**Hand-over after the visit to the neurological rehabilitation clinic**

The clinic treats people whose left hand is paralysed but whose joints still move freely. It wants a tendon-driven hand neuro-orthosis for thumb and index finger, with a remote drive unit, so that wearers can practise gripping everyday things. Use is supervised, indoors and dry.

**Volume:** ten sets a year, each made to one wearer's measurements.

**First wearer:** index segments 43, 25 and 24.5 mm long, 22 mm across at the middle joint. Thumb 36 mm from knuckle to end joint, 23 mm across at the knuckle. A scan of hand and forearm is on file.

**It must:**
- hold a 0.5 kg object between thumb and index finger
- open or close fully within 2 s
- leave the wrist free: 60° up and down, 20° to each side
- never pull a digit past straight
- let the sound hand stop all drive at once and, with a dead battery too, free the closed hand with one press of 30 N at most
- be refitted at each session without tools
- run for an 8-hour day, and not move while charging

**Limits:** 100 g on hand and wrist, 1.3 kg for the whole set. The drive unit stays within 170 × 150 × 120 mm over everything that sticks out. It stands on a bench at first and later hangs from a 40 mm belt or a backpack.

**Given:** commands come by radio from the clinic's muscle-signal armband. Charging is from their 19 V, 1.5 A adapters with a 5.5 × 2.1 mm plug.

**Cost aim:** €1,500 a set for materials and outside work, with no large outlay before the first set.

**Our means:** a small device workshop with mill, lathe, saw, laser, folding press, sewing and electronics benches, and printers for rigid plastics in filament, resin and powder. Moulders, foundries, platers, gear cutters, spring makers and the usual catalogues are within reach.

**Design reasoning**

**What a 0.5 kg grip asks of each joint**

The object weighs 4.9 N and hangs on two pads. A pinch of 10 N holds it if the friction is above 4.9 / (2 × 10) = 0.25, which rubber gives. With the index knuckle at 49°, the middle joint at 55° and the end joint at 43°, 10 N square to the fingertip loads the three with about 0.30, 0.36 and 0.18 N m. The thumb's base joint is worst off: the pinch passes roughly 75 mm from it, which makes 0.75 N m.

**The wearer's joints are the hinges**

A frame with its own hinges needs a pin on every joint axis. The thumb's base axis lies inside the ball of the thumb, turned 25° against the knuckle's, and is hard to find from outside; a pin beside it would drag the frame over the skin. I use no hinges. Rings and caps sit on the segments, and cords run along the back and the underside.

One flexible print per digit would be simplest, but our printers run only rigid plastics, and rigid nylon would crack where a joint bends it. So rings and caps are sintered PA12. Flat polyurethane strips, 2.2 × 1.2 mm, join them, and a 1 mm EPDM link bends over the thumb's knuckle.

**Two motors for each digit**

One spool could wind one cord in and the other out, and save two motors. But the index finger needs 75 mm of closing cord and gives 69 mm of opening cord; the thumb needs 58 and 64 mm. One spool would leave 6 mm of slack or stretch in each stroke. The thumb's opening cord also changes by up to 49 mm as the wrist moves. So each cord gets its own motor. The extra pair weighs 180 g, which the 1.3 kg allows.

The motors are brushed 12 V gearmotors, 0.4 N m at 110 rpm. On a 9 mm drum with 0.5 mm cord the arm is 4.75 mm:

- Steady pull: 0.2 / 0.00475 = 42 N. At the closing current limit of 0.9 A it is 84 N, and at the opening limit of 0.6 A it is 53 N.
- Speed: 100 rpm winds 50 mm/s, so the longest stroke takes 75 / 50 = 1.5 s.

I count on 70 % of the pull after the tubes, 29 N steadily. At the index joints the arms are 20, 12.7 and 10.7 mm with the finger straight, giving 0.59, 0.37 and 0.31 N m. The thumb's base gets 0.59 N m, or about 8 N of pinch. That still holds 0.5 kg with friction above 0.31. A full 10 N there needs more than the steady pull, but less than the limit.

**Crossing a wrist that moves**

Both closing cords cross the wrist in 4 mm nylon tubes, round the little-finger side, into a padded guide under the palm. The index finger's opening cord crosses in a tube too. Its channel in the wrist plate is closed for only 5 mm and open underneath for the rest, so the tube can bow down as the wrist lifts. The thumb's opening cord crosses bare, and its spool gives 36 mm or takes up 13 mm.

**Where a cord turns under a digit**

With up to 84 × 0.7 = 59 N in it, a closing cord that turns by 51° at the thumb's ring pulls the ring off the thumb with 2 × 59 × sin 25.5° = 51 N. The band there is 9 × 2.4 mm; under the index finger it is 7 × 2.4 mm. At each ring the closing cord runs through a polished alumina eyelet. The grip pads are 1 mm rubber, on the sides of the caps that face each other.

**A cord cannot be pushed**

When a spool pays out, slack turns would climb off flanges only 1 mm high. A one-way clutch on the spool's axle therefore drives a rubber tyre through 25 and 19 teeth, 1.17 times as fast as the cord, and a sprung idler presses the cord on it with 3 N. Winding in, the clutch overruns.

The cord pulls sideways 14 mm below the motor's face. A 684 ball bearing at the far end takes 84 × 14 / 28 = 42 N of this, so the gearbox carries only half.

**Never past straight, and slack at one press**

Software limits fail with the encoder, so the end stop is mechanical. A brass bead on each closing cord lands on a wall as the digit comes straight, and the closing cord then reins the digit in. Its tube crosses the wrist, so the wrist's angle doesn't shift the stop.

The beads lie in a release on the upper arm. Cutting power alone doesn't free a hand held through 100:1 gearboxes. So the closing tubes are parted there, and their drive ends sit in a slider held by a pawl. With 2 × 84 = 168 N on the pawl, friction of 0.3 at 14 mm and a paddle that starts 36 mm from the pivot, the press at its inner edge is 168 × 0.3 × 14 / 36 = 20 N; pivot and spring bring it to about 26 N. A paddle that started at 24 mm would stand lower, but take 26 × 36 / 24 = 39 N there. The arm, where a press takes more, lies 2 mm lower than the paddle, so that the hand meets the paddle first. The slider then runs 78 mm, more than the longest stroke.

A latching button on a pendant opens the motors' supply, while the controller stays alive. A rocker beside it opens and closes the hand.

**Refitting without tools**

The hook-and-loop straps lie differently each time. A dial for each opening cord takes up 2.7 mm a click on 24 face teeth. The teeth are 0.9 mm high and the knob lifts 1.3 mm, which frees the cord.

**Tubes that leave the box level**

With the motors lying down the box would be lower. But a cord leaves its spool square to the motor's shaft, and the next feeder stands only 0.5 mm beside it. The tubes would have to leave through the bottom, onto the bench, or through the top, where they would hold the cover down. Standing, the motors end 36 + 2 + 64 = 102 mm above the bench, which the 120 mm allow, and the tubes leave level in front. So the motors stand on a 2 mm aluminium deck, with feeders and battery below and the board behind the motors.

The pack holds 11.1 V × 2.6 Ah = 29 Wh when full, about a tenth less at the 4.11 V a cell where the charger stops, and 8 hours at an estimated 3 W take 24 Wh. The charger is on the board, and a plugged-in adapter shuts all four motor bridges. The four power plugs have different pitches, so a plug in the wrong socket closes no circuit.

**Ten sets decide the processes**

Even a simple mould at €2,000 would put €200 on each of a year's ten sets. So nearly all plastic parts are sintered PA12, which needs no mould or supports and lets rings and caps follow each wearer's measurements. The hand plate is PETG filament, printed on its rear face so that four of its five cord channels stand nearly upright. The deck is laser-cut and folded, with the motor pilots and feeder pin holes reamed in one jig so that motor and far bearing line up. Spools, gears, pinions and idlers are turned, and the teeth hobbed. The pads and the thumb's link are laser-cut from sheet. Motors, bearings, clutches, fittings, eyelets and tubes come from catalogues.

**Order of assembly and service**

1. Press each axle into its spool, then into the bearing over an anvil under the inner ring, so the balls carry no press force.
2. Slide the feeders onto the motor shafts, screw them to the deck, and only then tighten the spools' set screws.
3. Knot the cords to the spools through the feeder windows, fit board and battery, and close the cover.
4. Strap on the plates, slide on rings and caps, glue in the strips, and knot the cords so that the beads land with the digits straight.

The fittings lie in open slots, so the deck lifts out with its tubes on.

**Check against the brief**

- 0.5 kg grip: to be tested; the thumb's base joint sets the limit.
- Full stroke in 2 s: 1.5 s worked out, to be tested under load.
- Wrist 60° and 20°: missed at the top. Above about 57° up, the index finger's opening tube bends tighter than its 20 mm radius, to an estimated 15 mm at 60°. Side tilt is to be tested. With the motors off, the thumb's opening cord also keeps the wrist from bending down freely. The wrist plate must move up the forearm, how far is to be worked out. The thumb's opening cord must cross in a tube too, and both its ends must pull from a part that moves with the hand and reaches back to the thumb's base joint; from the hand plate they would pull the thumb shut. Whether that part clears the forearm at 60° up, and how tightly its tube bends there, is to be checked.
- Never past straight: missed for a single joint. A digit as a whole is reined in, but that depends on where the knots are set; to be tested on each wearer. The palm guide shifts with its strap, and 1 mm lets the index finger's end joint 1 / 10.7 rad = 5° too far. One cord also reins a digit's joints only together: 10° of bend left in the knuckle lets the end joint 10 × 20 / 10.7 = 19° too far. So each joint needs a stop of its own that bears on the segments beside it; its room among strips and cords is to be checked.
- Stop: met, by the button in the motors' supply.
- Release under 30 N: about 26 N at the paddle's inner edge and 26 × 36 / 48 = 20 N at its middle, to be tested.
- Refitting without tools: missed. Straps and dials work by hand, but the ties that close the rings are knotted. They must end in loops that hook over pegs on the rings instead; where the pegs find room beside cords and strips is to be worked out.
- 8 hours: to be tested.
- No motion while charging: met, by the bridge lock-out.
- 100 g on the hand, 1.3 kg in all: about 70 g and 1.0 kg estimated without the parts still to come, to be weighed with them.
- Drive unit size: met, 153 × 131 × 107 mm over gland, fittings and belt loops, against 170 × 150 × 120 mm.
- Belt and adapter: met, by 42 mm loops for the 40 mm belt and a 5.5 × 2.1 mm charging socket; the battery takes at most 1 A × 12.34 V = 12 W, and the adapter's 19 × 1.5 = 28.5 W cover that with the charger's losses.
- Armband: the board has a radio; the link is to be tested.
- €1,500: not costed. Brushed motors, catalogue parts and no moulds serve it, but materials, outside work and the outlay before the first set must be priced before anything is ordered.

Weak spots: the index rings' stress near a fist is estimated at 41 MPa, close to what sintered nylon bears. Their tabs are narrow and unpadded, nothing tethers the rings toward the hand, and the closing cords run bare under the digits. The skin must be checked after every session. The rings need stronger bands, sized for repeated loading, padded tabs and a tether to the hand that still lets the digit bend, and a soft shield must part each closing cord from the skin.

**Not yet in the model below**

- Needed before anyone wears it: the joint stops, the stronger, padded and tethered rings and the cord shields.
- Needed before the clinic gets it: the new wrist crossing and the knotless ties.

design.py (build123d, millimetres) builds the pieces and their assembly, and ends with product, the parts list, where each made piece names the folder of its shop programs. Its other words: bodies: what moves as one, the first standing still; joins: how the copies of a body hold; joints: a tree, each at 0 in the pose drawn; stops: copies that meet at the end of a range; couples: gears, screws, belts and cables; followers: pushed along until they touch; springs: their two ends; cables: drawn only; order: each copy with the way it comes from, and how far; show: about six seconds of the product at work; slings: cloth or cord fast to two bodies; yearly: how many are made in a year; spec: the ratings, loads, sizes and flows of such a product; drives: what moves each axis; tools: tool points with their payload. Part 1 of 4:

FILE: design.py
"""Tendon-driven hand neuro-orthosis for thumb and index finger of a left hand, with its remote drive unit."""

import math
from functools import cache

from build123d import *


UP = (Align.CENTER, Align.CENTER, Align.MIN)
DOWN = (Align.CENTER, Align.CENTER, Align.MAX)


def heading(at, yaw=0, pitch=0, roll=0):
    """A place whose x runs toward the fingertips, y toward the little finger and z out of the back of the hand."""
    return Pos(*at) * Rot(0, 0, yaw) * Rot(0, pitch, 0) * Rot(roll, 0, 0)


# ---- The wearer: the orthosis has no hinges of its own and is printed to these sizes
WRIST_AXIS, WRIST_SEAM, CARPUS = (4, 0, 33), 12, (17, 27)  # radius and half width of the carpus
TILT_AXIS = (WRIST_SEAM, 0, WRIST_AXIS[2])
WRIST_RANGE, TILT_RANGE = 60, 20
INDEX_AT = heading((71, -30, 27), -16.5, 11, 15)  # origin in the knuckle
INDEX_JOINTS, INDEX_RANGES = (0, 43, 68), (80, 90, 70)
INDEX_GIRTH = ((0, 14.5), (14, 12.8), (27, 11.2), (43, 11), (55, 9.7), (68, 8.6), (78, 7.8), (85, 6.7), (90, 4.6), (92.5, 1.5))  # x, radius
THUMB_PLACE = ((31.5, -64, 20), -52.5, 7.5)
THUMB_AT = heading(*THUMB_PLACE, 30)  # origin in the knuckle
THUMB_JOINTS, THUMB_RANGES = (-42, 0, 36), (45, 55, 75)
THUMB_GIRTH = ((-42, 14.5), (-30, 13.8), (-14, 12.6), (0, 11.6), (18, 10.8), (36, 10.2), (46, 9.7), (55, 9.2))
THUMB_OPPOSES = 25  # how far the base axis is turned against that of the knuckle: the saddle joint turns square to the closing cord
# Sections of forearm and palm: x, y, z of the middle, half width, half height, yaw, roll
ARM = ((-185, -1, 39, 41, 38.5, 0, 0), (-160, -0.5, 38.5, 40.5, 37.5, 0, 0), (-135, 0, 37.5, 39, 36, 0, 0), (-110, 1.5, 37, 36.5, 33, 0, 0), (-85, 4.5, 36, 33.5, 29, 0, 0),
       (-60, 8.5, 35, 30.5, 24.5, -6, 3), (-40, 11.6, 35.5, 30.4, 21.5, -14, 6), (-22, 8.3, 35.6, 30.7, 20.2, -21, 6),
       (-4, 1.2, 35.8, 30.5, 20.2, -22, 6), (12, -2, 33.2, 31.6, 20.3, -9, 2), (26, 1, 30, 33.5, 20.5, 0, -2), (40, 2.5, 27.5, 38.5, 19, 0, -3),
       (54, 2.5, 27.5, 39, 18.8, 0, -4), (65, 4, 27.5, 40, 17.8, 7, -6), (74, 5, 27, 38, 15, 14, -8), (81, 5, 25.5, 33, 10, 20, -9), (85, 5, 24.5, 27, 3, 22, -9))
# Sections of the three free fingers: x, y, z of the middle, radius
FREE_FINGERS = (
    ((66, -3, 30, 12), (77, -4, 30, 13.5), (92, -6.5, 26.5, 11.6), (107, -9, 22.5, 10.5), (121, -10.5, 19, 10.9), (136, -9, 15.5, 9.4), (150, -6.5, 12, 8.8), (162, -4, 10, 8.2), (170, -2, 8.7, 7)),
    ((58, 17, 27, 11), (70, 18, 26, 12.5), (84, 19.5, 23.5, 11), (98, 21.5, 20.5, 10), (111, 24, 18, 10.4), (126, 28, 14.5, 8.7), (140, 32.5, 11, 8), (151, 36.5, 9, 7.7), (159, 39.5, 7.7, 6.6)),
    ((46, 29, 23, 9), (58, 35.5, 20.5, 10), (69, 42.5, 17.5, 9), (80, 48.5, 15, 8.3), (90, 52, 13, 8.5), (101, 55, 11, 7.5), (111, 59, 9, 7.3), (120, 63, 7.7, 7), (127, 66.5, 7, 6)))
# Sections of the ball of the thumb with its web: x, y from, y to, half height, how much it thins toward the web, and how far that droops
THENAR = ((-55, -4, 8, 6, 0, 0), (-49, -11, 15, 12.5, 0, 0), (-40, -14, 22, 15.5, 0, 2), (-30, -13.8, 27, 15.5, 0.1, 8), (-20, -13, 27.5, 14.5, 0.25, 17),
          (-11, -12.4, 25, 13, 0.4, 24), (-4, -11.7, 20.5, 11.7, 0.4, 26), (0, -11.2, 15.5, 11.2, 0.25, 24), (3, -10.5, 11, 10.5, 0, 22))

# ---- Cords and tubes
CORD, TUBE, TUBE_SEAT, SEAT_DEPTH, LEAD_IN = 0.5, 4, 4.2, 8, 0.3  # the seat takes 4 mm pneumatic tube, ISO 14743
LINER, LINER_BORE, LINER_LENGTH = 2, 1, 8
LINER_SEAT, CORD_WAY, TUBE_STOP = LINER - 0.09, 1.4, 10
GUIDE, GUIDE_BORE, GUIDE_LENGTH = 2.5, 1.5, 9
THREAD, LASH_X, LASH_Y, LASH_HOLE = 0.6, 2.5, 2.4, 1.4
EYELET, EYELET_BORE, EYELET_LENGTH, EYELET_MOUTH, EYELET_SEAT = 3, 1, 5, 0.9, 3.1  # a closing cord turns only on these
BEAD, BEAD_BORE, BEAD_LENGTH, KNOT = 4, 0.8, 3, 1.6

# ---- Wrist unit; origin in the middle of the plate's upper front edge
WRIST_AT = heading((1.5, -6, 64), -21, 0, 6)
WRIST_PLATE, WRIST_PLATE_H, CHANNEL_PITCH = 30, 6.4, 5.7
BAR_Y, BAR_Z, BAR_D, EAR_RAIL = 20.2, -6.8, 4.5, 2.5
EAR_STEP, EAR_W = 2.8, 5
CHANNEL_HOLD = 5  # only this much of the index tube's channel is closed underneath
STRAP_T, STRAP_LAP, WRIST_STRAP_W, PAD_T = 1, 1.1, 24, 2
WRIST_LOBES, WRIST_LOBE_Z, WRIST_LOBE_R = (13, -9), -29, 20.5

# ---- Hand unit, in the product's frame
ARCH_Y, ARCH_TOP, ARCH_R, HAND_PLATE_T, HAND_NOSE_DROP = -2, 55.5, 85, 7.2, 3.6
ARCH_Z = ARCH_TOP - ARCH_R
HAND_REAR, HAND_FRONT, HAND_STRAP_X, HAND_STRAP_W = 36, 74, 40.5, 15
HAND_STRAP_NEAR, HAND_STRAP_LOW = -37.2, 1.8  # y and z of its side by the thumb
HAND_OUTLINE = ((56, 29.5), (HAND_REAR, 27.5), (HAND_REAR, -33), (57, -33.5), (67.5, -33), (HAND_FRONT, 1), (65.5, 37))
HAND_SEATS, HAND_SEAT_DROP, OUTLET_DROP = (-25, -16.5, -5, 7, 18), 3.6, 5.2
HAND_OUTLETS = ((62.5, -33.5), (70.7, -22), (HAND_FRONT, -3), (72.5, 15), (68.2, 29))
SIDE_OUTLET_YAW, SIDE_OUTLET_DROP = -60, 4.3  # the thumb's channel turns out through the side
BELL_LENGTH, BELL_R = 5, 24  # a seat begins with a bell mouth that a tube can bend on
PALM_GUIDE_Z, PALM_GUIDE_H, PALM_PAD_T, PALM_WAY = 1.1, 6, 1.5, 2
PALM_GUIDE_X, PALM_GUIDE_NEAR, PALM_LIP = (24, 61.5), -21, (3, 24)  # width and length of the lips
# The guide's wing cups the edge of the palm, which widens toward the fingers, so the cords' pull wedges it on
WING_Y, WING_R, WING_TOP = 26, 21.5, 26  # outside
CUP_AT, CUP_YAW, CUP_R, CUP_X, CUP_FLAT = (48, 25.5), 17, 16, (-17, 9), 33  # the pad: middle of its curve, inner radius, ends and flat length
# A closing line runs straight through the guide: its outlet, the way it points, and the x at which its tube comes in. The index's outlet lies in the
# plane that the finger bends in, and the thumb's as near to the thumb's as the ball of the thumb allows, so that a cord bends its digit and doesn't wrench it
PALM_LINES = {"index": ((52, -17), -40, PALM_GUIDE_X[0]), "thumb": ((25, -16), -50, 15)}

# ---- Dials; origin under the base
WRIST_DIAL_AT = WRIST_AT * Pos(-WRIST_PLATE / 2, 0, 0)
HAND_DIAL_AT = heading((67.3, 1, 53.8), 0, 0, -9)
DIAL_BASE_D, DIAL_FLOOR, DIAL_HOUSING_D, DIAL_HOUSING_H = 24, 0.8, 23.4, 3.2
LIP_T, LIP_Z, GUARD_Z, GUARD_ANGLES = 0.9, 4.4, 5.2, (40, 220)  # the housing's rim: the lip that the cord leaves over, and the guard behind the drum
RATCHET_TEETH, RATCHET_R, RATCHET_Z, RATCHET_H, RATCHET_LAND = 24, (7, 9.3), 1, 0.9, 0.15  # face teeth; the land is a share of the pitch
POST_D, POST_H, STEM_D, STEM_Z, DIAL_PLAY = 8, 4, 4.7, 3.2, 0.3
KNOB_D, KNOB_Z, KNOB_RIM, KNOB_LOBES, DRUM_D, DRUM_FLANGE = 22, (3.4, 8.4), 3, 14, 19.4, 0.9
KNOB_LIFT, KNOB_RECESS, KNOT_POCKET = 1.3, 7, (7.4, 2.6, 5.8)  # radius, width and top of the pocket
CAP_D, CAP_Z, CAP_NOTCH, CAP_SKIRT = 12, (KNOB_RECESS + KNOB_LIFT + 0.1, 12.2), (3, 4.4, 2.4), 10.2
NOTCH_LIP = (0.9, 3.2, 0.8)
WASHER_Z, WASHER = POST_H + 0.1, (10, 5.1, 0.3)  # outside, bore and thickness, DIN 988
DIAL_SPRING_D, DIAL_SPRING_WIRE, DIAL_SPRING_COILS, DIAL_SPRING_FITTED, DIAL_SPRING_FREE = 6.5, 0.5, 3, 4.6, 8  # 3 N on the knob
DIAL_SCREW_Z, DIAL_SCREW_LENGTH, DRIVER_HOLE = 1.9, 6, 3.6

# ---- Frames: x along the digit, angles from its back toward the little finger
# A frame would be one flexible print, which these printers can't make: rings and caps are nylon, and what bends with a joint is TPU strip or rubber
WALL, NIP, EASE, GLUE_GAP = 1.5, 0.15, 0.3, 0.1  # bands are NIP under the digit's size, what doesn't grip is EASE over it
CORD_HOLE, EYE_DEPTH = 1.5, 1.65  # a hole takes two cords side by side; its axis lies that deep under a block's top
STRIP, STRIP_LANE, CORD_LANE = (2.2, 1.2), 1.15, 1.5  # a side block holds the strip toward the palm and the cord toward the back
SADDLE_W, SADDLE_H, SADDLE_RIDGE, TIE_ANGLE, TIE_GROOVE = 8, 1.6, (1.8, 2.1), 32, (0.8, 0.4)
SIDE_BLOCK, TUNNEL, ANCHOR, EYELET_Z = (6.4, 3.7), (8, 4.8), (4, 3.6), 2.35  # width, height
INDEX_TABS, TAB_END = ((23, 32), (54, 63)), -23
INDEX_BLOCKS = {"rear inner": (20, 29, 48), "rear outer": (30.5, 38.5, -68), "front inner": (57, 66, 66), "front outer": (50, 60, -72), "cap inner": (73, 83, 72)}
INDEX_LUG, LUG_SIZE = (27, 31.5, 68), (3.2, 2.2)  # beside the rear ring's inner strip
INDEX_BANDS, INDEX_EYE = ((22.5, 27.5), (56, 61)), (80, 84.5)  # under the finger, clear of each other in a fist
SOLE, SOLE_START, SOLE_END = (7, 2.4), 13, 250  # width and wall where a band takes the closing cord's pull; its angles past the inner block and from the back
INDEX_CAP_X, INDEX_PETALS, PETAL, PETAL_END = 82.5, ((83, 91, -26), (82, 93, 36), (85, 95, 84)), (6.5, 3.1), 2.4
THUMB_TAIL, TAIL_W, TAIL_T, TAIL_ANGLE = (-30, 33), 7.5, 1.2, 7
TAIL_BRIDGES, TAIL_GUIDE, LINK_X, LINK_T, LINK_LAP, LINK_BEND = ((-30, -25), (-12, -5.5), (28, 33)), (7.5, 16.5), (-10.5, 7), 1, 5, 35
TAIL_RAIL, TAIL_SLITS, LINK_NOTCHES, SLIT = (1.2, 2), (-21.5, -16.5, 20, 24), (-3, 2), 0.5  # the slits let a rail bend
THUMB_BLOCKS = (((15, 24, 66), (9, 18, -92)), ((39, 48, 65), (39, 48, -84)))  # rear and front; near and far
THUMB_BANDS = ((16, 23), (42, 50))
THUMB_SOLE = (14, THUMB_BANDS[0][1], 150, 256)  # ends and angles of the ring's band where it takes the closing cord's pull
SLOPED_TUNNEL = (12.4, 4.4, 45)  # foot, height and flank angle of the tunnel on it
RIB_W, RIB_T, RIB_LEAN, RIB_TURN = 4, 1.5, 25, -8
# On the thumb's cap, a way counts round the nail from the tip, and an angle down from the nail
RIBS = ((0, -2, 58), (48, 33, 76), (-48, 33, 54), (86, 50, 96), (-86, 50, 76))  # way, and the angles at which each rib and its thick head end
HEAD_W, HEAD_T, HEAD_RAMP = 4.4, 3.7, 54
LACE, LACE_LIFT = ((0, -8), (0, 10), (0, 28), (6, 40), (22, 47), (36, 54), (60, 61), (76, 60), (101, 58)), 1.95  # the opening cord's way through the heads
DISH, WEB, BROW = ((0, 360), (118, 180)), ((-48, 48), (34.5, 43)), ((-128, 0), (38, 68))  # ways and angles of what ties the ribs together
# A grip pad lies on the side of its cap that faces the other cap in a pinch: radius of its land, width, middle angle and arc
GRIP_T, INDEX_GRIP_X, INDEX_GRIP, THUMB_GRIP = 1, 86, (8.5, 7, 224, 52), (10.8, 6.5, 35, 70)

# ---- Drive unit: origin on the floor under the middle of the row of spools, tubes leave toward -y
DRIVE_AT = Pos(-205, 215, 0) * Rot(0, 0, -90)
LINES = ("thumb opening", "index opening", "thumb closing", "index closing")
LINE_PITCH, FIRST_LINE_X = 31, -44.25
LINE_X = [FIRST_LINE_X + k * LINE_PITCH for k in range(4)]
FOOT_H, SHELL, DECK_Z, DECK_T = 3, 2, 36, 2
CASE_X, CASE_Y, CASE_R = 65.5, (-34.5, 78.5), 4
COVER_TOP, COVER_REAR_TOP, COVER_SLOPE = 107, 90, (20, 37)
POSTS, POST_OUTER = [(x, y) for x in (-58.5, 58.5) for y in (19, 66)], 9.5
FRAME_X, FRAME_Y, FRAME_FLANGE, FRAME_BEND = 62.5, (-32, 76), 10, 2
FRAME_WINDOWS = ((-36, 43, 36, 30), (28, 43, 28, 30))  # x, y, width, depth
GROMMET_AT, GROMMET_HOLE, GROMMET_THROAT = (54.5, 43), 9, 7
BOARD_AT, BOARD_SIZE, BOARD_T, BOARD_HOLES, STANDOFF_H = (0, 43), (96, 54), 1.6, [(x, y) for x in (-44, 44) for y in (-23, 23)], 8
BOARD_Z = DECK_Z + STANDOFF_H
MOTOR_SOCKETS = [(x, -22) for x in (-28.5, -9.5, 9.5, 28.5)]  # JST PH, 6 poles
POWER_SOCKETS = {"battery": (40, 0.8), "switch": (31, 20.5), "stop": (17, 20.5), "cut-out": (3, 20.5)}  # two leads each
POWER_PITCH = {"battery": 5, "switch": 7.92, "stop": 3.96, "cut-out": 3}  # JST NV, the outer pins of a 3-way JST VH, 2-way JST VH, Molex Micro-Fit 3.0
SMALL_SOCKETS = {"charger": (42.5, -11), "thermistor": (-14, -3), "keys": (-33.5, 21.5)}  # JST XH, 2 poles; JST PH, 2 and 3 poles
CUT_OUT, CUT_OUT_AT = (7, 15, 3.6), (LINE_X[2] + LINE_PITCH / 2, -19.5)  # on the deck, between the closing motors
BATTERY, BATTERY_AT, BATTERY_PAD = (70, 56, 19.5), (-2, 44, 13.6), (28, 40, 4)
SWITCH_AT, SWITCH_HOLE, JACK_Y, JACK_Z = (30, 58), (19.2, 12.9), 50, 18
GLAND_AT, GLAND_HOLE, LEAD_D = (64, 75), 12.2, 6  # y and z; cable gland M12 x 1.5
BELT_X, BELT_Z, BELT_SLOT, BELT_LOOP = 38, 63, (4, 42), (12, 2.5)  # for a 40 mm belt; width and wall of a loop
MOTOR_D, MOTOR_LENGTHS, MOTOR_PILOT, MOTOR_HOLES = 25, (23, 31, 10), (7, 2.5), 17  # gearbox, motor, encoder
MOTOR_SHAFT, MOTOR_SHAFT_LENGTH, MOTOR_FLAT = 3.98, 12, 1.5
INSERT_D, INSERT_LENGTH = 4, 4

# ---- One line's spool and feeder: origin on the spool's axis, under the deck
SPOOL_D, SPOOL_FLANGE, SPOOL_BORE, AXLE_SEAT, SPOOL_BOSS = 9, 11, 4, 3.97, 5.6
SPOOL_Z = (-1, -8, -16, -17, -17.5)  # hub, drum, flange, boss, end
SET_SCREW_Z, KNOT_Z, KNOT_HOLE, CORD_Z = -4.8, -11, 1.2, -12
SPOOL_TURN = 90  # the set screw and the shaft's flat face the window in the feeder's back
CORD_X = -(SPOOL_D + CORD) / 2
# The tyre runs a sixth faster than the cord, and so keeps it tight on the spool
MODULE, GEAR_TEETH, PINION_TEETH, BACKLASH, GEAR_Z, GEAR_W = 0.6, 25, 19, 0.1, -23.8, 6
CLUTCH_D, AXLE_D, AXLE_LENGTH, BEARING_Z, BEARING_D, BEARING_W = 8, 4, 16, -28.2, 9, 4  # roller clutch HF0406 and ball bearing 684
SHIM_D, SHIM_T = 6, 0.3  # DIN 988
ROLLER_NIP = 0.04  # the clutch's sprung rollers close a little under the axle's size
TYRE_D, TYRE_BORE, TYRE_W, IDLER_D, IDLER_W, IDLER_GROOVE, IDLER_PIN = 8, 6, 8, 6, 5, 0.2, 2
PINION_HUB = TYRE_BORE + 0.6
TYRE_FITTED = math.sqrt(TYRE_D**2 - TYRE_BORE**2 + PINION_HUB**2)  # stretched on its hub
FEED_X = CORD_X + CORD / 2 - IDLER_GROOVE - TYRE_FITTED / 2  # the idler's track presses the cord into the tyre
FEED_AT = (FEED_X, -math.sqrt((MODULE * (GEAR_TEETH + PINION_TEETH) / 2) ** 2 - FEED_X**2))
IDLER_AT = (FEED_X + (TYRE_FITTED + IDLER_D) / 2, FEED_AT[1])
PIVOT_AT, LEVER_H, LEVER_SWING = (0, -21), 10, 5
PIN_D, PIN_TOP, FEED_PIN_LENGTH, PIVOT_PIN_LENGTH = 3, 1.5, 30, 24
SPRING_X, SPRING_Y, SPRING_D, SPRING_WIRE, SPRING_COILS, SPRING_FITTED, SPRING_FREE = 7.3, -15.5, 3.8, 0.5, 6, 8, 9.6  # 3 N at the idler
LUG_X, LUG_Y, ADJUSTER_LENGTH, KEY_HOLE = 10.2, (-16.5, -13.5), 6, 4
FEEDER_X, FEEDER_Y, FEEDER_H, FEEDER_WALL = (-17.5, 13), (-29.5, 12.5), 30, 5
FEEDER_SCREWS = ((-13.2, 8.3), (8.5, -22))
FITTING_D, FITTING_LENGTH, FITTING_STOP, PORT_INSERT = 9.5, 16, 3, (5, 6, 5)  # thread, outside and length of the M5 inserts
NOZZLE, NOZZLE_BORE, NOZZLE_LENGTH, NOZZLE_HEAD = 2, 1.4, 18, (3.2, 0.4)  # tubular rivet DIN 7340 A; its head lies on the fitting's stop, and its end 1.3 from the tyre
THREADING_WINDOW, ANVIL_HOLE = (13, 10), 7.6
PILOT_SEAT, PIN_SEAT = MOTOR_PILOT[0] + 0.02, PIN_D + 0.03  # reamed in one jig, so that motor and bearing line up

# ---- Pendant, worn where the sound hand reaches it; origin under the middle of its lid
PENDANT_AT = Pos(-92, 232, 0) * Rot(0, 0, 90)
PENDANT, PENDANT_R, PENDANT_GLAND_Z = (72, 34, 40), 5, 15
STOP_X, STOP_HOLE, ROCKER_X = 17, 16.2, -14
LID_W, LID_SLOT, LID_SLOT_Y, LID_BOSS, LID_SCREW_Y, LID_SCREW_Z = 52, (27, 3), 21, (8.4, 5), 10.5, 3  # slots for a 25 mm strap

# ---- Release of the closing cords, strapped to the upper arm; origin between the cords on the slider's front face, x toward the hand
RELEASE_AT = Pos(-250, 108, 8) * Rot(0, 0, -7)
RELEASE_PITCH, RELEASE_STROKE, RELEASE_PLAY, RELEASE_WALL, BEAD_ROOM = 7, 78, 0.3, 1.6, 7
SLIDER, SLIDER_Z, SLIDER_BACK = (16, 14), (-3.5, 5), 0.5  # it draws back a little further, so that the gate drops in
GATE_AXIS, GATE_HUB, GATE_REACH, GATE_BITE, GATE_SWING = (12, 8.6), 3.2, 14, 2, 13  # x and z of the pivot
PADDLE, PADDLE_END, PADDLE_STEP, PADDLE_RIBS, GATE_BACK = (24, 22, 7), 60, 2, 4, 6  # its end and the arm's back count from the pivot; the arm lies a step lower, so that a press meets the paddle
RELEASE_PIN_LENGTH, CHEEK_R, BACK_PIN_Z = 20, 4, 3.7
GATE_SPRING_ARM, GATE_SPRING_D, GATE_SPRING_WIRE, GATE_SPRING_COILS, GATE_SPRING_FREE = 18, 6, 0.6, 5, 16.8
RELEASE_STRAP_X, RELEASE_STRAP_W, RELEASE_LOOP = 27.5, 25, (1.4, 1.2)  # slot and wall of the strap's loop


# ======== Shared shapes
def sind(a):
    return math.sin(math.radians(a))


def cosd(a):
    return math.cos(math.radians(a))


def polar(r, a, centre=(0, 0)):
    return (centre[0] + r * cosd(a), centre[1] + r * sind(a))


def turned(profile):
    """A solid of revolution about z from (radius, z) corners."""
    with BuildPart() as part:
        with BuildSketch(Plane.XZ):
            Polygon(*profile, align=None)
        revolve(axis=Axis.Z)
    return part.part


def rod(d, start, end):
    way = Vector(end) - Vector(start)
    return Solid.make_cylinder(d / 2, way.length, Plane(start, z_dir=way))


def mouth(d, at, into):
    """The lead-in of a bore."""
    return Solid.make_cone(d / 2 + LEAD_IN, d / 2 - 0.1, LEAD_IN + 0.1, Plane(at, z_dir=into))


def wrap(circles):
    """The straight runs of a band round circles (u, v, radius; positive if the centre lies to its left): start, end, heading."""
    runs = []
    for (u0, v0, r0), (u1, v1, r1) in zip(circles, circles[1:]):
        way = math.degrees(math.atan2(v1 - v0, u1 - u0) - math.asin((r1 - r0) / math.hypot(u1 - u0, v1 - v0)))
        runs.append((polar(r0, way - 90, (u0, v0)), polar(r1, way - 90, (u1, v1)), way))
    return runs


def bend_angle(before, after, radius):
    return (after - before) % 360 if radius > 0 else -((before - after) % 360)


def leaving(circle, way, length):
    """The end of a band that leaves a circle on that heading."""
    return (*polar(length, way, polar(circle[2], way - 90, circle)), 0)


def wrap_edges(circles, shift=0):
    """Lines and arcs of the band's path, shifted to its left."""
    runs, edges = wrap(circles), []
    for k, (start, end, way) in enumerate(runs):
        edges.append(Edge.make_line(polar(shift, way + 90, start), polar(shift, way + 90, end)))
        if k + 1 < len(runs):
            circle = circles[k + 1]
            turn = bend_angle(way, runs[k + 1][2], circle[2])
            edges.append(Edge.make_three_point_arc(*(polar(circle[2] - shift, way - 90 + turn * f, circle) for f in (0, 0.5, 1))))
    return edges


def strap(circles, width):
    """Hook-and-loop band along x, lying on its path."""
    left, right = wrap_edges(circles, STRAP_T / 2), wrap_edges(circles, -STRAP_T / 2)
    with BuildPart() as part:
        with BuildSketch(Plane.YZ):
            with BuildLine():
                add(left + right)
                Line(left[0] @ 0, right[0] @ 0)
                Line(left[-1] @ 1, right[-1] @ 1)
            make_face()
        extrude(amount=width)
    return part.part


def curved_pad(radius, thickness, ends, angles):
    """Soft sheet laid round the x axis; its angles count from y toward z."""
    with BuildPart() as part:
        with BuildSketch(Plane.YZ.offset(ends[0])):
            with BuildLine():
                outer, inner = (CenterArc((0, 0), r, angles[0], angles[1] - angles[0]) for r in (radius + thickness, radius))
                Line(outer @ 0, inner @ 0)
                Line(outer @ 1, inner @ 1)
            make_face()
        extrude(amount=ends[1] - ends[0])
    return part.part


def oval(half_width, half_height, fullness=2.0, thinning=0.0):
    """A section of flesh."""
    points = []
    for a in range(0, 360, 18):
        u, v = (math.copysign(abs(c) ** (2 / fullness), c) for c in (round(cosd(a), 9), round(sind(a), 9)))
        points.append((half_width * u, half_height * v * (1 - thinning * u * (1 + u) / 2 - thinning * u / 2)))
    return Face(Wire([Edge.make_spline([Vector(*p) for p in points[15:] + points[:15]], periodic=True, parameters=list(range(21)))]))


def flesh(sections):
    with BuildPart() as part:
        loft([place * Plane.YZ.location * face for place, face in sections])
    return part.part


def girth(rows, x):
    for (x0, r0), (x1, r1) in zip(rows, rows[1:]):
        if x <= x1:
            break
    return r0 + (r1 - r0) * (x - x0) / (x1 - x0)


def spot(x, angle, radius):
    return Vector(x, radius * sind(angle), radius * cosd(angle))


def on_skin(rows, x0, x1, angle, level=False):
    """The place of a block that lies on a digit from x0 to x1: x along the skin, z out of it."""
    r0, r1 = girth(rows, x0), girth(rows, x1)
    if level:
        r0 = r1 = max(r0, r1)
    a, b = spot(x0, angle, r0), spot(x1, angle, r1)
    return Plane((a + b) / 2, x_dir=b - a, z_dir=(b - a).cross(spot(0, angle + 90, 1))).location


# ======== The wearer's arm and hand
def phalanx(rows, start, end, ball=True):
    """A solid segment of a digit, by default with a ball at its far end."""
    skin = [(x, girth(rows, x)) for x in (start, *(x for x, _ in rows if start + 2 < x < end - 0.2), end)]
    with BuildPart() as part:
        with BuildSketch():
            with BuildLine():
                Spline(*skin)
                if ball:
                    tip = polar(skin[-1][1], 6, (end, 0))
                    ThreePointArc(skin[-1], polar(skin[-1][1], 45, (end, 0)), tip)
                    Polyline(tip, (tip[0], 0), (start, 0), skin[0])
                else:
                    Polyline(skin[-1], (end, 0), (start, 0), skin[0])
            make_face()
        revolve(axis=Axis.X)
    return part.part


def knuckle(x, radius):
    return Pos(x, 0, 0) * Rot(0, 90, 0) * Sphere(radius, -84, 84, align=None, mode=Mode.PRIVATE)


def segment(rows, start, end, ball=True):
    with BuildPart() as part:
        add(phalanx(rows, start, end, ball))
        add(knuckle(start, girth(rows, start) - 0.5), mode=Mode.SUBTRACT)
    return part.part


@cache
def arm():
    return flesh([(heading((x, y, z), yaw, 0, roll), oval(w, h, 2.1 if x < -70 else 2.4 if x < 30 else 2.6)) for x, y, z, w, h, yaw, roll in ARM])


def free_finger(rows):
    (x0, y0, z0, _), (x, y, z, r) = rows[-2:]
    yaw = math.degrees(math.atan2(y - y0, x - x0))
    tip = [(x + r * sind(a) * cosd(yaw), y + r * sind(a) * sind(yaw), z - 0.5 * sind(a), r * cosd(a)) for a in (30, 55, 80)]
    rows = (*rows, *tip)
    steps = [0]
    for a, b in zip(rows, rows[1:]):
        steps.append(steps[-1] + math.dist(a, b))
    # Sections at even steps, on smooth curves through the given ones
    middle = Edge.make_spline([Vector(row[:3]) for row in rows], parameters=steps).geom_adaptor()
    size = Edge.make_spline([Vector(row[3], s) for row, s in zip(rows, steps)], parameters=steps).geom_adaptor()
    at = [steps[-1] * k / 39 for k in range(40)]
    finger = flesh([(heading(middle.Value(s).Coord(), yaw * s / steps[-1]), oval(size.Value(s).X(), 0.96 * size.Value(s).X())) for s in at])
    nail = heading((x - 2, y - 2 * sind(yaw), z + 0.5 * r), yaw, 17) * Solid.make_loft([Wire([Edge.make_ellipse(0.95 * r * f, 0.72 * r * f, Plane.XY.offset(h * r))]) for h, f in ((0, 1), (0.3, 0.93), (0.48, 0.68), (0.56, 0.3))])
    return finger + nail


CARPUS_AT = Pos(*WRIST_AXIS) * Rot(90, 0, 0)


def make_carpus():
    r, half = CARPUS
    with BuildPart() as part:
        with BuildSketch(Plane.XZ):
            with BuildLine():
                barrel = Spline((3, -half), (0.7 * r, -0.75 * half), (r, 0), (0.7 * r, 0.75 * half), (3, half))
                Polyline(barrel @ 1, (0, half), (0, -half), barrel @ 0)
            make_face()
        revolve(axis=Axis.Z)
    return part.part


def make_forearm():
    with BuildPart() as part:
        add(arm())
        split(bisect_by=Plane.YZ.offset(WRIST_SEAM), keep=Keep.BOTTOM)
        add(CARPUS_AT * make_carpus(), mode=Mode.SUBTRACT)
    return part.part


def make_hand():
    with BuildPart() as part:
        add(arm())
        split(bisect_by=Plane.YZ.offset(WRIST_SEAM), keep=Keep.TOP)
        add(CARPUS_AT * make_carpus(), mode=Mode.SUBTRACT)
        for rows in FREE_FINGERS:
            add(free_finger(rows))
        add(INDEX_AT * make_index_proximal(), mode=Mode.SUBTRACT)
    return part.part


@cache
def make_index_proximal():
    root = INDEX_GIRTH[0][1]
    with BuildPart() as part:
        add(phalanx(((-14, 3), (-10, 10), (-5, 13.6), *INDEX_GIRTH), 0.5 - root, INDEX_JOINTS[1]))
    return part.part


def make_index_middle():
    return segment(INDEX_GIRTH, *INDEX_JOINTS[1:])


def make_index_distal():
    return segment(INDEX_GIRTH, INDEX_JOINTS[2], INDEX_GIRTH[-1][0], ball=False)


def make_thumb_ball():
    with BuildPart() as part:
        add(flesh([(heading(*THUMB_PLACE, -droop) * Pos(x, (y0 + y1) / 2, 0), oval((y1 - y0) / 2, h, 2.2, thin)) for x, y0, y1, h, thin, droop in THENAR]))
        add(arm(), mode=Mode.SUBTRACT)
    return part.part


def make_thumb_proximal():
    return phalanx(((-11, 3), (-8, 8.2), (-4, 10.8), *[(x, girth(THUMB_GIRTH, x)) for x in range(0, 37, 6)]), -11, THUMB_JOINTS[2])


def make_thumb_distal():
    return segment(THUMB_GIRTH, THUMB_JOINTS[2], THUMB_GIRTH[-1][0])


# ======== Wrist unit
WRIST_CHANNELS = [(k - 2) * CHANNEL_PITCH for k in range(5)]
WRIST_STRAP_X = -(WRIST_PLATE + WRIST_STRAP_W) / 2


def make_wrist_plate():
    half, level = WRIST_PLATE / 2, -WRIST_PLATE_H / 2
    with BuildPart() as part:
        with Locations((-half, 0, 0)):
            Box(WRIST_PLATE, WRIST_PLATE, WRIST_PLATE_H, align=DOWN)
        chamfer(part.edges().filter_by(Axis.X).group_by(Axis.Z)[-1], 0.4)
        # An ear on each side: two rails and the bar that the strap folds round
        for side in (1, -1):
            for x in (-EAR_RAIL, -WRIST_PLATE):
                with BuildSketch(Plane.YZ.offset(x)) as rail:
                    r = EAR_W / 2
                    corners = ((half - 1, -EAR_STEP), (half - 1, -WRIST_PLATE_H), (half, -WRIST_PLATE_H), (BAR_Y - r / 2, BAR_Z - r), (BAR_Y + r, BAR_Z - r), (BAR_Y + r, BAR_Z + r))
                    Polygon(*[(side * y, z) for y, z in corners[::side]], align=None)
                    fillet([v for v in rail.vertices() if abs(v.X) > half + 1], 0.8)
                extrude(amount=EAR_RAIL)
            add(rod(BAR_D, (-WRIST_PLATE, side * BAR_Y, BAR_Z), (0, side * BAR_Y, BAR_Z)))
        # The index's tube slides through as the wrist moves, three channels are spare, and the thumb's tube ends on a shoulder
        for y in WRIST_CHANNELS[1:]:
            add(rod(TUBE_SEAT, (-WRIST_PLATE, y, level), (0, y, level)), mode=Mode.SUBTRACT)
        add([mouth(TUBE_SEAT, (-WRIST_PLATE, y, level), (1, 0, 0)) for y in WRIST_CHANNELS], mode=Mode.SUBTRACT)
        add([mouth(TUBE_SEAT, (0, y, level), (-1, 0, 0)) for y in WRIST_CHANNELS[1:]], mode=Mode.SUBTRACT)
        # As the wrist lifts, the index's tube bows down into this slot and leaves pointing up, so that it keeps a radius of 20 up to 57 degrees
        with Locations((0, WRIST_CHANNELS[1], level)):
            Box(2 * (WRIST_PLATE - CHANNEL_HOLD), TUBE_SEAT, WRIST_PLATE_H, align=DOWN, mode=Mode.SUBTRACT)
        y = WRIST_CHANNELS[0]
        add(rod(TUBE_SEAT, (-WRIST_PLATE, y, level), (-TUBE_STOP, y, level)), mode=Mode.SUBTRACT)
        add(rod(CORD_WAY, (-WRIST_PLATE, y, level), (0, y, level)), mode=Mode.SUBTRACT)
        add(rod(LINER_SEAT, (-LINER_LENGTH - 0.5, y, level), (0, y, level)), mode=Mode.SUBTRACT)
        with Locations((-half, 0, 0)):
            Hole(DRIVER_HOLE / 2)  # way to the dial's screw
    return part.part


def make_wrist_pad():
    with BuildPart() as part:
        with BuildSketch():
            RectangleRounded(WRIST_PLATE - 2, WRIST_PLATE - 4, 3)
            Circle(DRIVER_HOLE / 2, mode=Mode.SUBTRACT)
            with Locations((WRIST_PLATE / 2, WRIST_CHANNELS[1])):
                SlotOverall(2 * (WRIST_PLATE - CHANNEL_HOLD), TUBE_SEAT, mode=Mode.SUBTRACT)
        extrude(amount=PAD_T)
    return part.part


def wrist_strap_path():
    """From the flap on the thumb side round its bar, under the wrist, round the other bar to the other flap."""
    fold, over = (BAR_D + STRAP_T) / 2, WRIST_LOBE_R + STRAP_LAP
    far, near = ((y, WRIST_LOBE_Z) for y in WRIST_LOBES)
    return [leaving((*near, over), 330, 3), (*near, -over), (-BAR_Y, BAR_Z, -fold), (*near, WRIST_LOBE_R),
            (*far, WRIST_LOBE_R), (BAR_Y, BAR_Z, -fold), (*far, -over), leaving((*far, -over), 238, 3)]


def make_wrist_strap():
    return strap(wrist_strap_path(), WRIST_STRAP_W)


# ======== Hand unit
def on_arch(x, y, drop):
    return Vector(x, y, ARCH_Z + math.sqrt((ARCH_R - drop) ** 2 - (y - ARCH_Y) ** 2))


def hand_channel(k):
    """A digit's way through the hand plate: its tube seat and its outlet, each with the way that the cord runs there."""
    seat, outlet = on_arch(HAND_REAR, HAND_SEATS[k], HAND_SEAT_DROP), on_arch(*HAND_OUTLETS[k], OUTLET_DROP if k else SIDE_OUTLET_DROP)
    ahead = (outlet - seat).normalized()
    if k:
        return seat, ahead, outlet, ahead
    return seat, Vector(1, 0, 0), outlet, (outlet - on_arch(*polar(-LINER_LENGTH, SIDE_OUTLET_YAW, HAND_OUTLETS[k]), SIDE_OUTLET_DROP)).normalized()


def tube_seat():
    """The room of a tube's end behind a bell mouth, along z."""
    r, depth = TUBE_SEAT / 2, BELL_LENGTH + SEAT_DEPTH
    with BuildPart() as part:
        with BuildSketch(Plane.XZ):
            with BuildLine():
                bell = CenterArc((r + BELL_R, BELL_LENGTH), BELL_R, 180, math.degrees(math.asin(BELL_LENGTH / BELL_R)))
                Polyline(bell @ 1, ((bell @ 1).X, -2), (0, -2), (0, depth), (r, depth), bell @ 0)
            make_face()
        revolve(axis=Axis.Z)
    return part.part


def hand_outline():
    with BuildSketch() as outline:
        with BuildLine():
            Polyline(HAND_OUTLINE[-1], *HAND_OUTLINE[:-2])
            ThreePointArc(*HAND_OUTLINE[-3:])
        make_face()
        fillet(outline.vertices(), 2.5)
    return outline.sketch


def make_hand_plate():
    slope_x, under = HAND_STRAP_X + HAND_STRAP_W, ARCH_R - HAND_PLATE_T
    with BuildPart() as part:
        # An arch that is level under the strap and slopes toward the knuckles
        with BuildSketch(Plane((0, ARCH_Y, ARCH_Z), x_dir=(1, 0, 0), z_dir=(0, 0, 1))):
            Polygon((HAND_REAR - 1, under), (HAND_FRONT + 1, under), (HAND_FRONT + 1, ARCH_R - HAND_NOSE_DROP), (slope_x, ARCH_R), (HAND_REAR - 1, ARCH_R), align=None)
        revolve(axis=Axis((0, ARCH_Y, ARCH_Z), (1, 0, 0)), revolution_arc=180)
        # Flat seat of the dial, with room for the glue
        with Locations(HAND_DIAL_AT * Pos(0, 0, -GLUE_GAP)):
            Cylinder(DIAL_BASE_D / 2 + 0.3, 8, align=UP, mode=Mode.SUBTRACT)
            Cylinder(DIAL_BASE_D / 2 + 0.3, 4, align=DOWN)
            Cylinder(DRIVER_HOLE / 2, 10, align=DOWN, mode=Mode.SUBTRACT)  # way to the dial's screw
        extrude(hand_outline(), amount=ARCH_TOP + 1, mode=Mode.INTERSECT)
        chamfer(part.faces().sort_by(SortBy.AREA)[-1].outer_wire().edges(), 0.7)  # toward the skin
        for k in range(5):
            seat, ahead, outlet, out = hand_channel(k)
            start, end = seat + ahead * SEAT_DEPTH, outlet - out * (LINER_LENGTH - 1)
            add(Plane(seat, z_dir=ahead).location * tube_seat(), mode=Mode.SUBTRACT)
            with BuildSketch(Plane(start, z_dir=ahead)):
                Circle(CORD_WAY / 2)
            sweep(path=Edge.make_line(start, end) if k else Edge.make_bezier(start, start + ahead * 8, end - out * 4, end), mode=Mode.SUBTRACT)
            add(rod(LINER_SEAT, outlet - out * LINER_LENGTH, outlet + out * 6), mode=Mode.SUBTRACT)
    return part.part


HAND_PAD_R, HAND_PAD_ANGLE, HAND_PAD_X = ARCH_R - HAND_PLATE_T, 20, (HAND_REAR + 1, 64.5)


def make_hand_pad():
    return curved_pad(HAND_PAD_R - PAD_T, PAD_T, (0, HAND_PAD_X[1] - HAND_PAD_X[0]), (90 - HAND_PAD_ANGLE, 90 + HAND_PAD_ANGLE))


def hand_strap_path():
    """Over the plate, round the palm and its guide, and over the plate again, where it closes on itself."""
    first, second, corner, belly = ARCH_R + STRAP_T / 2, ARCH_R + STRAP_T / 2 + STRAP_LAP, 4, 10
    near = polar(first - corner + 0.03, 111.5, (ARCH_Y, ARCH_Z))
    far = polar(second - 2 * corner + 0.03, 69, (ARCH_Y, ARCH_Z))
    low, wing = (HAND_STRAP_NEAR + belly, HAND_STRAP_LOW + belly), (WING_Y, PALM_GUIDE_Z + WING_R, WING_R + STRAP_T / 2)
    return [leaving((ARCH_Y, ARCH_Z, first), 163, -3), (ARCH_Y, ARCH_Z, first), (*near, corner), (*low, belly), (PALM_GUIDE_NEAR, PALM_GUIDE_Z - STRAP_T / 2 + belly, belly), wing,
            (*far, 2 * corner), (ARCH_Y, ARCH_Z, second), (*near, corner + STRAP_LAP), (*low, belly + STRAP_LAP), leaving((*low, belly + STRAP_LAP), 335, 3)]


def make_hand_strap():
    return strap(hand_strap_path(), HAND_STRAP_W)


def palm_line(name):
    """The place of a closing line's outlet, with z pointing back along the line, and the line's length in the guide."""
    (x, y), yaw, rear = PALM_LINES[name]
    return Plane((x, y, PALM_GUIDE_Z + PALM_GUIDE_H / 2), x_dir=(0, 0, 1), z_dir=(-cosd(yaw), -sind(yaw), 0)).location, (x - rear) / cosd(yaw)


CUP = Pos(*CUP_AT, PALM_GUIDE_Z + PALM_GUIDE_H + PALM_PAD_T + CUP_R) * Rot(0, 0, CUP_YAW)
CUP_SKEW = CUP_FLAT * math.tan(math.radians(CUP_YAW))
PALM_STOP = EYELET_LENGTH + 0.7  # from an outlet to the shoulder that its tube bears on


def make_palm_guide():
    (x0, x1), hollow, far = PALM_GUIDE_X, CUP_R + PALM_PAD_T, WING_Y + WING_R + 1
    facets = [polar(side * 5, yaw + 90, at) for at, yaw, _ in (PALM_LINES["thumb"], PALM_LINES["index"]) for side in (-1, 1)]
    heel = PALM_LINES["thumb"][2]
    with BuildPart() as part:
        with BuildSketch(Plane.YZ.offset(heel)):
            with BuildLine():
                wing = CenterArc((WING_Y, PALM_GUIDE_Z + WING_R), WING_R, -90, 90 + math.degrees(math.asin((WING_TOP - PALM_GUIDE_Z - WING_R) / WING_R)))
                Polyline(wing @ 1, (-far, WING_TOP), (-far, PALM_GUIDE_Z), wing @ 0)
            make_face()
        extrude(amount=x1 - heel)
        # Its outline has a face square to each line, and a lobe toward the wrist for the thumb's tube
        with BuildSketch() as outline:
            Polygon((x0, 1.5), (heel, 1.5), (heel, -12), *facets, (x1, 0), (x1, WING_Y), (HAND_STRAP_X + HAND_STRAP_W + 1, WING_Y + 9), (HAND_STRAP_X + HAND_STRAP_W + 1, far), (HAND_STRAP_X, far), (x0, far - 9), align=None)
            fillet(outline.vertices(), 1.5)
        extrude(amount=WING_TOP, mode=Mode.INTERSECT)
        with BuildSketch(Plane(CUP * Plane.YZ.location)), Locations((hollow, -hollow)):
            RectangleRounded(2 * far, far, hollow, align=(Align.MAX, Align.MIN))
        extrude(amount=far, both=True, mode=Mode.SUBTRACT)
        # Two lips keep it on the strap
        with Locations(*[(x, WING_Y - PALM_LIP[1] / 2, PALM_GUIDE_Z) for x in (HAND_STRAP_X - 2, HAND_STRAP_X + HAND_STRAP_W + 2)]):
            Box(*PALM_LIP, STRAP_T, align=DOWN)
        # A tube runs up to the shoulder behind its eyelet
        for place, length in map(palm_line, PALM_LINES):
            depths = ((EYELET_SEAT, -1, EYELET_LENGTH - 0.3), (PALM_WAY, 0, length), (TUBE_SEAT, PALM_STOP, length + 4))
            add([place * rod(d, (0, 0, start), (0, 0, end)) for d, start, end in depths], mode=Mode.SUBTRACT)
    return part.part


def palm_pad_flat():
    """The part of the pad that lies flat under the palm."""
    a, b = CUP_X
    return (a, 0), (a - CUP_SKEW, -CUP_FLAT), (b - CUP_SKEW, -CUP_FLAT), (b, 0)


def make_palm_pad():
    with BuildPart() as part:
        with BuildSketch(Plane.XY.offset(-CUP_R - PALM_PAD_T)):
            Polygon(*palm_pad_flat(), align=None)
        extrude(amount=PALM_PAD_T)
        add(curved_pad(CUP_R, PALM_PAD_T, CUP_X, (-90, 0)))
    return part.part


def make_eyelet():
    with BuildPart() as part:
        Cylinder(EYELET / 2, EYELET_LENGTH, align=UP)
        Hole(EYELET_BORE / 2)
        fillet([edge for edge in part.edges().filter_by(GeomType.CIRCLE) if edge.radius < EYELET_BORE], EYELET_MOUTH)
    return part.part


def sleeve(outer, bore, length):
    with BuildPart() as part:
        Cylinder(outer / 2, length, align=UP)
        Hole(bore / 2)
    return part.part


def make_liner():
    return sleeve(LINER, LINER_BORE, LINER_LENGTH)


# ======== Dials
KNOB_BORE, KNOB_FOOT, SPRING_Z = POST_D + DIAL_PLAY, RATCHET_Z + RATCHET_H + 0.05, WASHER_Z + WASHER[2]
WINDING_R, WINDING_Z = DRUM_D / 2 + CORD, KNOB_Z[0] + DRUM_FLANGE + 0.55


def face_teeth(corners):
    """A ring of saw teeth; a corner is (share of the pitch, z). The upright flanks hold the cord, and the ramps let the knob wind clockwise."""
    pitch = 360 / RATCHET_TEETH
    with BuildPart() as tooth:
        for r in RATCHET_R:
            with BuildSketch(Plane.YZ.offset(r)):
                Polygon(*[((share - 0.5) * 2 * r * math.tan(math.radians(pitch / 2)), z) for share, z in corners], align=None)
        loft()
    return [Rot(0, 0, k * pitch) * tooth.part for k in range(RATCHET_TEETH)]

def make_dial_base():
    root, tip = RATCHET_Z, RATCHET_Z + RATCHET_H
    with BuildPart() as part:
        Cylinder(DIAL_BASE_D / 2, DIAL_FLOOR, align=UP)
        Cylinder(DIAL_HOUSING_D / 2, DIAL_HOUSING_H, align=UP)
        # The rim rises round the knob's flange. The cord leaves over its rounded lip, and so meets the drum level however steeply it
        # runs on; round the back the rim closes the groove, so that slack turns stay on
        for top, (start, end) in ((LIP_Z, (0, 360)), (GUARD_Z, GUARD_ANGLES)):
            with BuildSketch(Plane.XZ.rotated((0, 0, start))) as rim:
                with Locations(((DIAL_HOUSING_D - LIP_T) / 2, DIAL_HOUSING_H)):
                    Rectangle(LIP_T, top - DIAL_HOUSING_H, align=(Align.CENTER, Align.MIN))
                fillet(rim.vertices().group_by(Axis.Y)[-1], 0.4)
            revolve(axis=Axis.Z, revolution_arc=end - start)
        # Inside stand the teeth and the post that the knob turns on
        with Locations((0, 0, root)):
            Cylinder(RATCHET_R[1] + 0.2 + DIAL_PLAY, DIAL_HOUSING_H, align=UP, mode=Mode.SUBTRACT)
        add(face_teeth(((0, root - 0.1), (1 - RATCHET_LAND, root - 0.1), (1 - RATCHET_LAND, root), (RATCHET_LAND, tip), (0, tip))))
        add(turned(((0, 0), (POST_D / 2, 0), (POST_D / 2, POST_H - LEAD_IN), (POST_D / 2 - LEAD_IN, POST_H), (0, POST_H))))
        with Locations((0, 0, STEM_Z)):
            Cylinder(STEM_D / 2 + 0.1, POST_H, align=UP, mode=Mode.SUBTRACT)
        with Locations(Plane.XY.reverse()):
            CounterBoreHole(1.25, 2.4, DIAL_SCREW_Z)
    return part.part


def make_dial_knob():
    (low, top), (knot_r, knot_d, knot_top) = KNOB_Z, KNOT_POCKET
    rim, flange, foot, tip = top - KNOB_RIM, DIAL_HOUSING_D / 2 - LIP_T - DIAL_PLAY, RATCHET_R[1] + 0.2, KNOB_FOOT - RATCHET_H
    with BuildPart() as part:
        add(turned(((0, KNOB_FOOT), (foot, KNOB_FOOT), (foot, low), (flange, low), (flange, low + DRUM_FLANGE), (DRUM_D / 2, low + DRUM_FLANGE), (DRUM_D / 2, rim),
                    (KNOB_D / 2, rim), (KNOB_D / 2, top - 0.3), (KNOB_D / 2 - 0.3, top), (0, top))))
        with Locations((0, 0, rim)), PolarLocations(KNOB_D / 2 + 0.4, KNOB_LOBES):
            Cylinder(1.3, KNOB_RIM, align=UP, mode=Mode.SUBTRACT)
        # Its teeth drop into the base's at any angle, and leave them when it is lifted
        add(face_teeth(((RATCHET_LAND, KNOB_FOOT + 0.1), (RATCHET_LAND, KNOB_FOOT), (1 - RATCHET_LAND, tip), (0.99, tip), (0.99, KNOB_FOOT + 0.1))))
        # Bore, floor of the spring's washer, and room of the cap
        bore, skirt, recess = KNOB_BORE / 2, (CAP_SKIRT + DIAL_PLAY) / 2, CAP_D / 2 + DIAL_PLAY
        add(turned(((0, 0), (bore, 0), (bore, WASHER_Z), (skirt, WASHER_Z), (skirt, KNOB_RECESS), (recess, KNOB_RECESS), (recess, top), (0, top))), mode=Mode.SUBTRACT)
        # The cord goes in through the drum, and its knot lies in a pocket
        with Locations((0, knot_r)):
            Cylinder(knot_d / 2, knot_top, align=UP, mode=Mode.SUBTRACT)
        add(rod(1, (0, knot_r, WINDING_Z), (0, WINDING_R, WINDING_Z)), mode=Mode.SUBTRACT)
    return part.part


def make_dial_cap():
    (low, top), (deep, wide, high) = CAP_Z, CAP_NOTCH
    stem, pocket, seat, stop = STEM_D / 2, DIAL_SPRING_D / 2 + DIAL_PLAY, SPRING_Z + DIAL_SPRING_FITTED, SPRING_Z + KNOB_LIFT
    with BuildPart() as part:
        # Its stem guides the spring, and its skirt steadies the knob and ends its lift
        add(turned(((0, STEM_Z), (stem, STEM_Z), (stem, seat), (pocket, seat), (pocket, stop), (CAP_SKIRT / 2, stop), (CAP_SKIRT / 2, low),
                    (CAP_D / 2, low), (CAP_D / 2, top - 0.3), (CAP_D / 2 - 0.3, top), (0, top))))
        with Locations((0, 0, top)), PolarLocations(CAP_D / 2, 2, 90):
            Box(2 * deep, wide, high, align=DOWN, mode=Mode.SUBTRACT)
        with Locations((0, 0, top - high)), PolarLocations(CAP_D / 2 - NOTCH_LIP[0], 2, 90):
            Box(*NOTCH_LIP, align=UP)
        Cylinder(0.85, seat, align=UP, mode=Mode.SUBTRACT)  # pilot of the screw
    return part.part


def make_dial_spring():
    return sleeve(DIAL_SPRING_D, DIAL_SPRING_D - 2 * DIAL_SPRING_WIRE, DIAL_SPRING_FITTED)


def make_cord_winding():
    with BuildPart() as part:
        Torus(WINDING_R, CORD)
    return part.part


# ======== Frames on the digits
def band(rows, x0, x1, a0, a1, wall=WALL):
    """Part of a ring that lies on a digit, a little under its size."""
    inside = [(x, girth(rows, x) - NIP) for x in (x0, *(x for x, _ in rows if x0 + 1 < x < x1 - 1), x1)]
    with BuildPart() as part:
        with BuildSketch(Plane((0, 0, 0), x_dir=(1, 0, 0), z_dir=spot(0, a1 - 90, 1))):
            Polygon(*inside, *[(x, r + wall) for x, r in inside[::-1]], align=None)
        revolve(axis=Axis.X, revolution_arc=a1 - a0)
    return part.part


def strip(stations, width, thick):
    """A slim strip through stations (x, angle, radius of its underside)."""
    with BuildPart() as part:
        for x, angle, radius in stations:
            with BuildSketch(Plane(spot(x, angle, radius + thick / 2), x_dir=spot(0, angle + 90, 1), z_dir=(1, 0, 0))):
                Rectangle(width, thick)
        loft()
    return part.part


def block(place, length, size):
    with BuildPart() as part:
        with Locations((0, 0, -0.1)):
            Box(length, size[0], size[1] + 0.1, align=UP)
        fillet(part.edges().filter_by(Axis.X).group_by(Axis.Z)[-1], 0.8)
    return place * part.part


def eye(place, length, size, reach=0.0):
    """The two ends of the hole in a block."""
    return [(place * Pos(side * (length / 2 + reach), 0, size[1] - EYE_DEPTH)).position for side in (-1, 1)]


def cord_hole(place, length, size):
    """Its mouths are flared, so that the cord meets no edge."""
    r, half = CORD_HOLE / 2, length / 2
    flared = turned(((0, -half - 0.6), (r + 0.2, -half - 0.6), (r + 0.2, -half - 0.1), (r, 0.5 - half), (r, half - 0.5), (r + 0.2, half + 0.1), (r + 0.2, half + 0.6), (0, half + 0.6)))
    return place * Pos(0, 0, size[1] - EYE_DEPTH) * Rot(0, 90, 0) * flared


def eyelet_at(place):
    """The place of the eyelet in a tunnel, with z toward the fingertip."""
    return place * Pos(-EYELET_LENGTH / 2, 0, EYELET_Z) * Rot(0, 90, 0)


def eyelet_seat(place, reach):
    return eyelet_at(place) * rod(EYELET_SEAT, (0, 0, -reach), (0, 0, EYELET_LENGTH + reach))


def side_seat(rows, x0, x1, angle, level=False, lift=0.0):
    """Place and length of a side block, and which way the palm lies."""
    return on_skin(rows, x0, x1, angle, level) * Pos(0, 0, lift), x1 - x0, math.copysign(1, angle)


def cord_lane(place, length, palm):
    return place * Pos(0, -palm * CORD_LANE, 0), length


def strip_lane(seat, size=SIDE_BLOCK):
    """Middle and length of the strip's slot in a side block."""
    place, length, palm = seat
    return place * Pos(0, palm * STRIP_LANE, size[1] - EYE_DEPTH - 0.1), length


def side_holes(seat, size=SIDE_BLOCK, reach=3.5):
    middle, length = strip_lane(seat, size)
    return [cord_hole(*cord_lane(*seat), size), middle * Box(length + 2 * reach, *[side + 2 * GLUE_GAP for side in STRIP], mode=Mode.PRIVATE)]


def side_strip(first, second):
    """It lies straight in two slots, each (place, from, to), and curves between them."""
    (rear, start), (end, front) = ([Plane(place * Pos(x, 0, 0) * Plane.YZ.location) for x in span] for place, *span in (first, second))
    ease, steps = (end.origin - start.origin).length / 5, [k / 12 for k in range(13)]
    path = Edge.make_bezier(start.origin, start.origin + start.z_dir * ease, end.origin - end.z_dir * ease, end.origin)
    with BuildPart() as part:
        for a, b in ((rear, start), (end, front)):
            with BuildSketch(a):
                Rectangle(*STRIP)
            extrude(amount=(b.origin - a.origin).length)
        with BuildSketch(*[Plane(path @ f, x_dir=(path % f).cross(start.x_dir * (1 - f) + end.x_dir * f).cross(path % f), z_dir=path % f) for f in steps]):
            Rectangle(*STRIP)
        loft()
    return part.part


def in_slot(seat, size=SIDE_BLOCK, half=0):
    """The whole of a slot, or its rear (-1) or front (1) half where two strips meet in it."""
    place, length = strip_lane(seat, size)
    return place, GLUE_GAP if half > 0 else -length / 2 - 0.5, -GLUE_GAP if half < 0 else length / 2 + 0.5


def tie_hole(rows, x, angle):
    return rod(CORD_HOLE, spot(x, angle, girth(rows, x) - 1), spot(x, angle, girth(rows, x) + 3))


def saddle(place):
    return block(place, GUIDE_LENGTH, (SADDLE_W, SADDLE_H))


def lashing_ways(place):
    """Two pairs of holes in a saddle, each joined by a groove on the skin side, and the tie's groove under the guide."""
    with BuildPart() as part:
        with Locations((0, 0, SADDLE_H - 0.7)):
            Box(1.4, SADDLE_W + 3, 2, align=UP)
        for x in (-LASH_X, LASH_X):
            with Locations((x, -LASH_Y), (x, LASH_Y)):
                Cylinder(LASH_HOLE / 2, 8)
            with Locations((x, 0, 0.78)):
                Box(1, 2 * LASH_Y, 4, align=DOWN)
    return place * part.part


def make_guide():
    return sleeve(GUIDE, GUIDE_BORE, GUIDE_LENGTH)


def make_lashing():
    loop = [(0, SADDLE_H + GUIDE / 2, (GUIDE + THREAD) / 2), (0.65 - LASH_Y, 1.17, 0.7), (LASH_Y - 0.65, 1.17, 0.7)]
    path = Wire(wrap_edges(loop + loop[:2])[:-1])
    with BuildPart() as part:
        with BuildSketch(Plane(path @ 0, z_dir=path % 0)):
            Circle(THREAD / 2)
        sweep(path=path)
    return part.part


INDEX_SADDLES = [on_skin(INDEX_GIRTH, *span, 0) for span in INDEX_TABS]
INDEX_SEATS = {name: side_seat(INDEX_GIRTH, *span, "front" in name, 1.3 * ("cap" in name)) for name, span in INDEX_BLOCKS.items()}
INDEX_TUNNELS = [(on_skin(INDEX_GIRTH, x0, x1, 180), EYELET_LENGTH - 0.4) for x0, x1 in INDEX_BANDS]
INDEX_ANCHOR = (on_skin(INDEX_GIRTH, *INDEX_EYE, 180), INDEX_EYE[1] - INDEX_EYE[0] - 0.4)
INDEX_PETAL_SEATS = [(Rot(-a, 0, 0) * Pos((x0 + x1) / 2, 0, girth(INDEX_GIRTH, x0 + 2) - 0.1) * Rot(0, 12, 0), x1 - x0) for x0, x1, a in INDEX_PETALS]
OUTER_PETAL, PETAL_EYES = (*INDEX_PETAL_SEATS[0], -1), [(place * Pos(0, y, 0), length) for (place, length), y in zip(INDEX_PETAL_SEATS[1:], (0.5, 0))]
INDEX_GRIP_AT = Pos(INDEX_GRIP_X, 0, 0) * Rot(-INDEX_GRIP[2], 0, 0)


def grip_arc(grip, radius, thickness, rim=0):
    """A grip pad, or the land that it is glued on, about z."""
    _, width, _, arc = grip
    return curved_pad(radius, thickness, (-width / 2 - rim, width / 2 + rim), (90 - arc / 2 - 10 * rim, 90 + arc / 2 + 10 * rim))
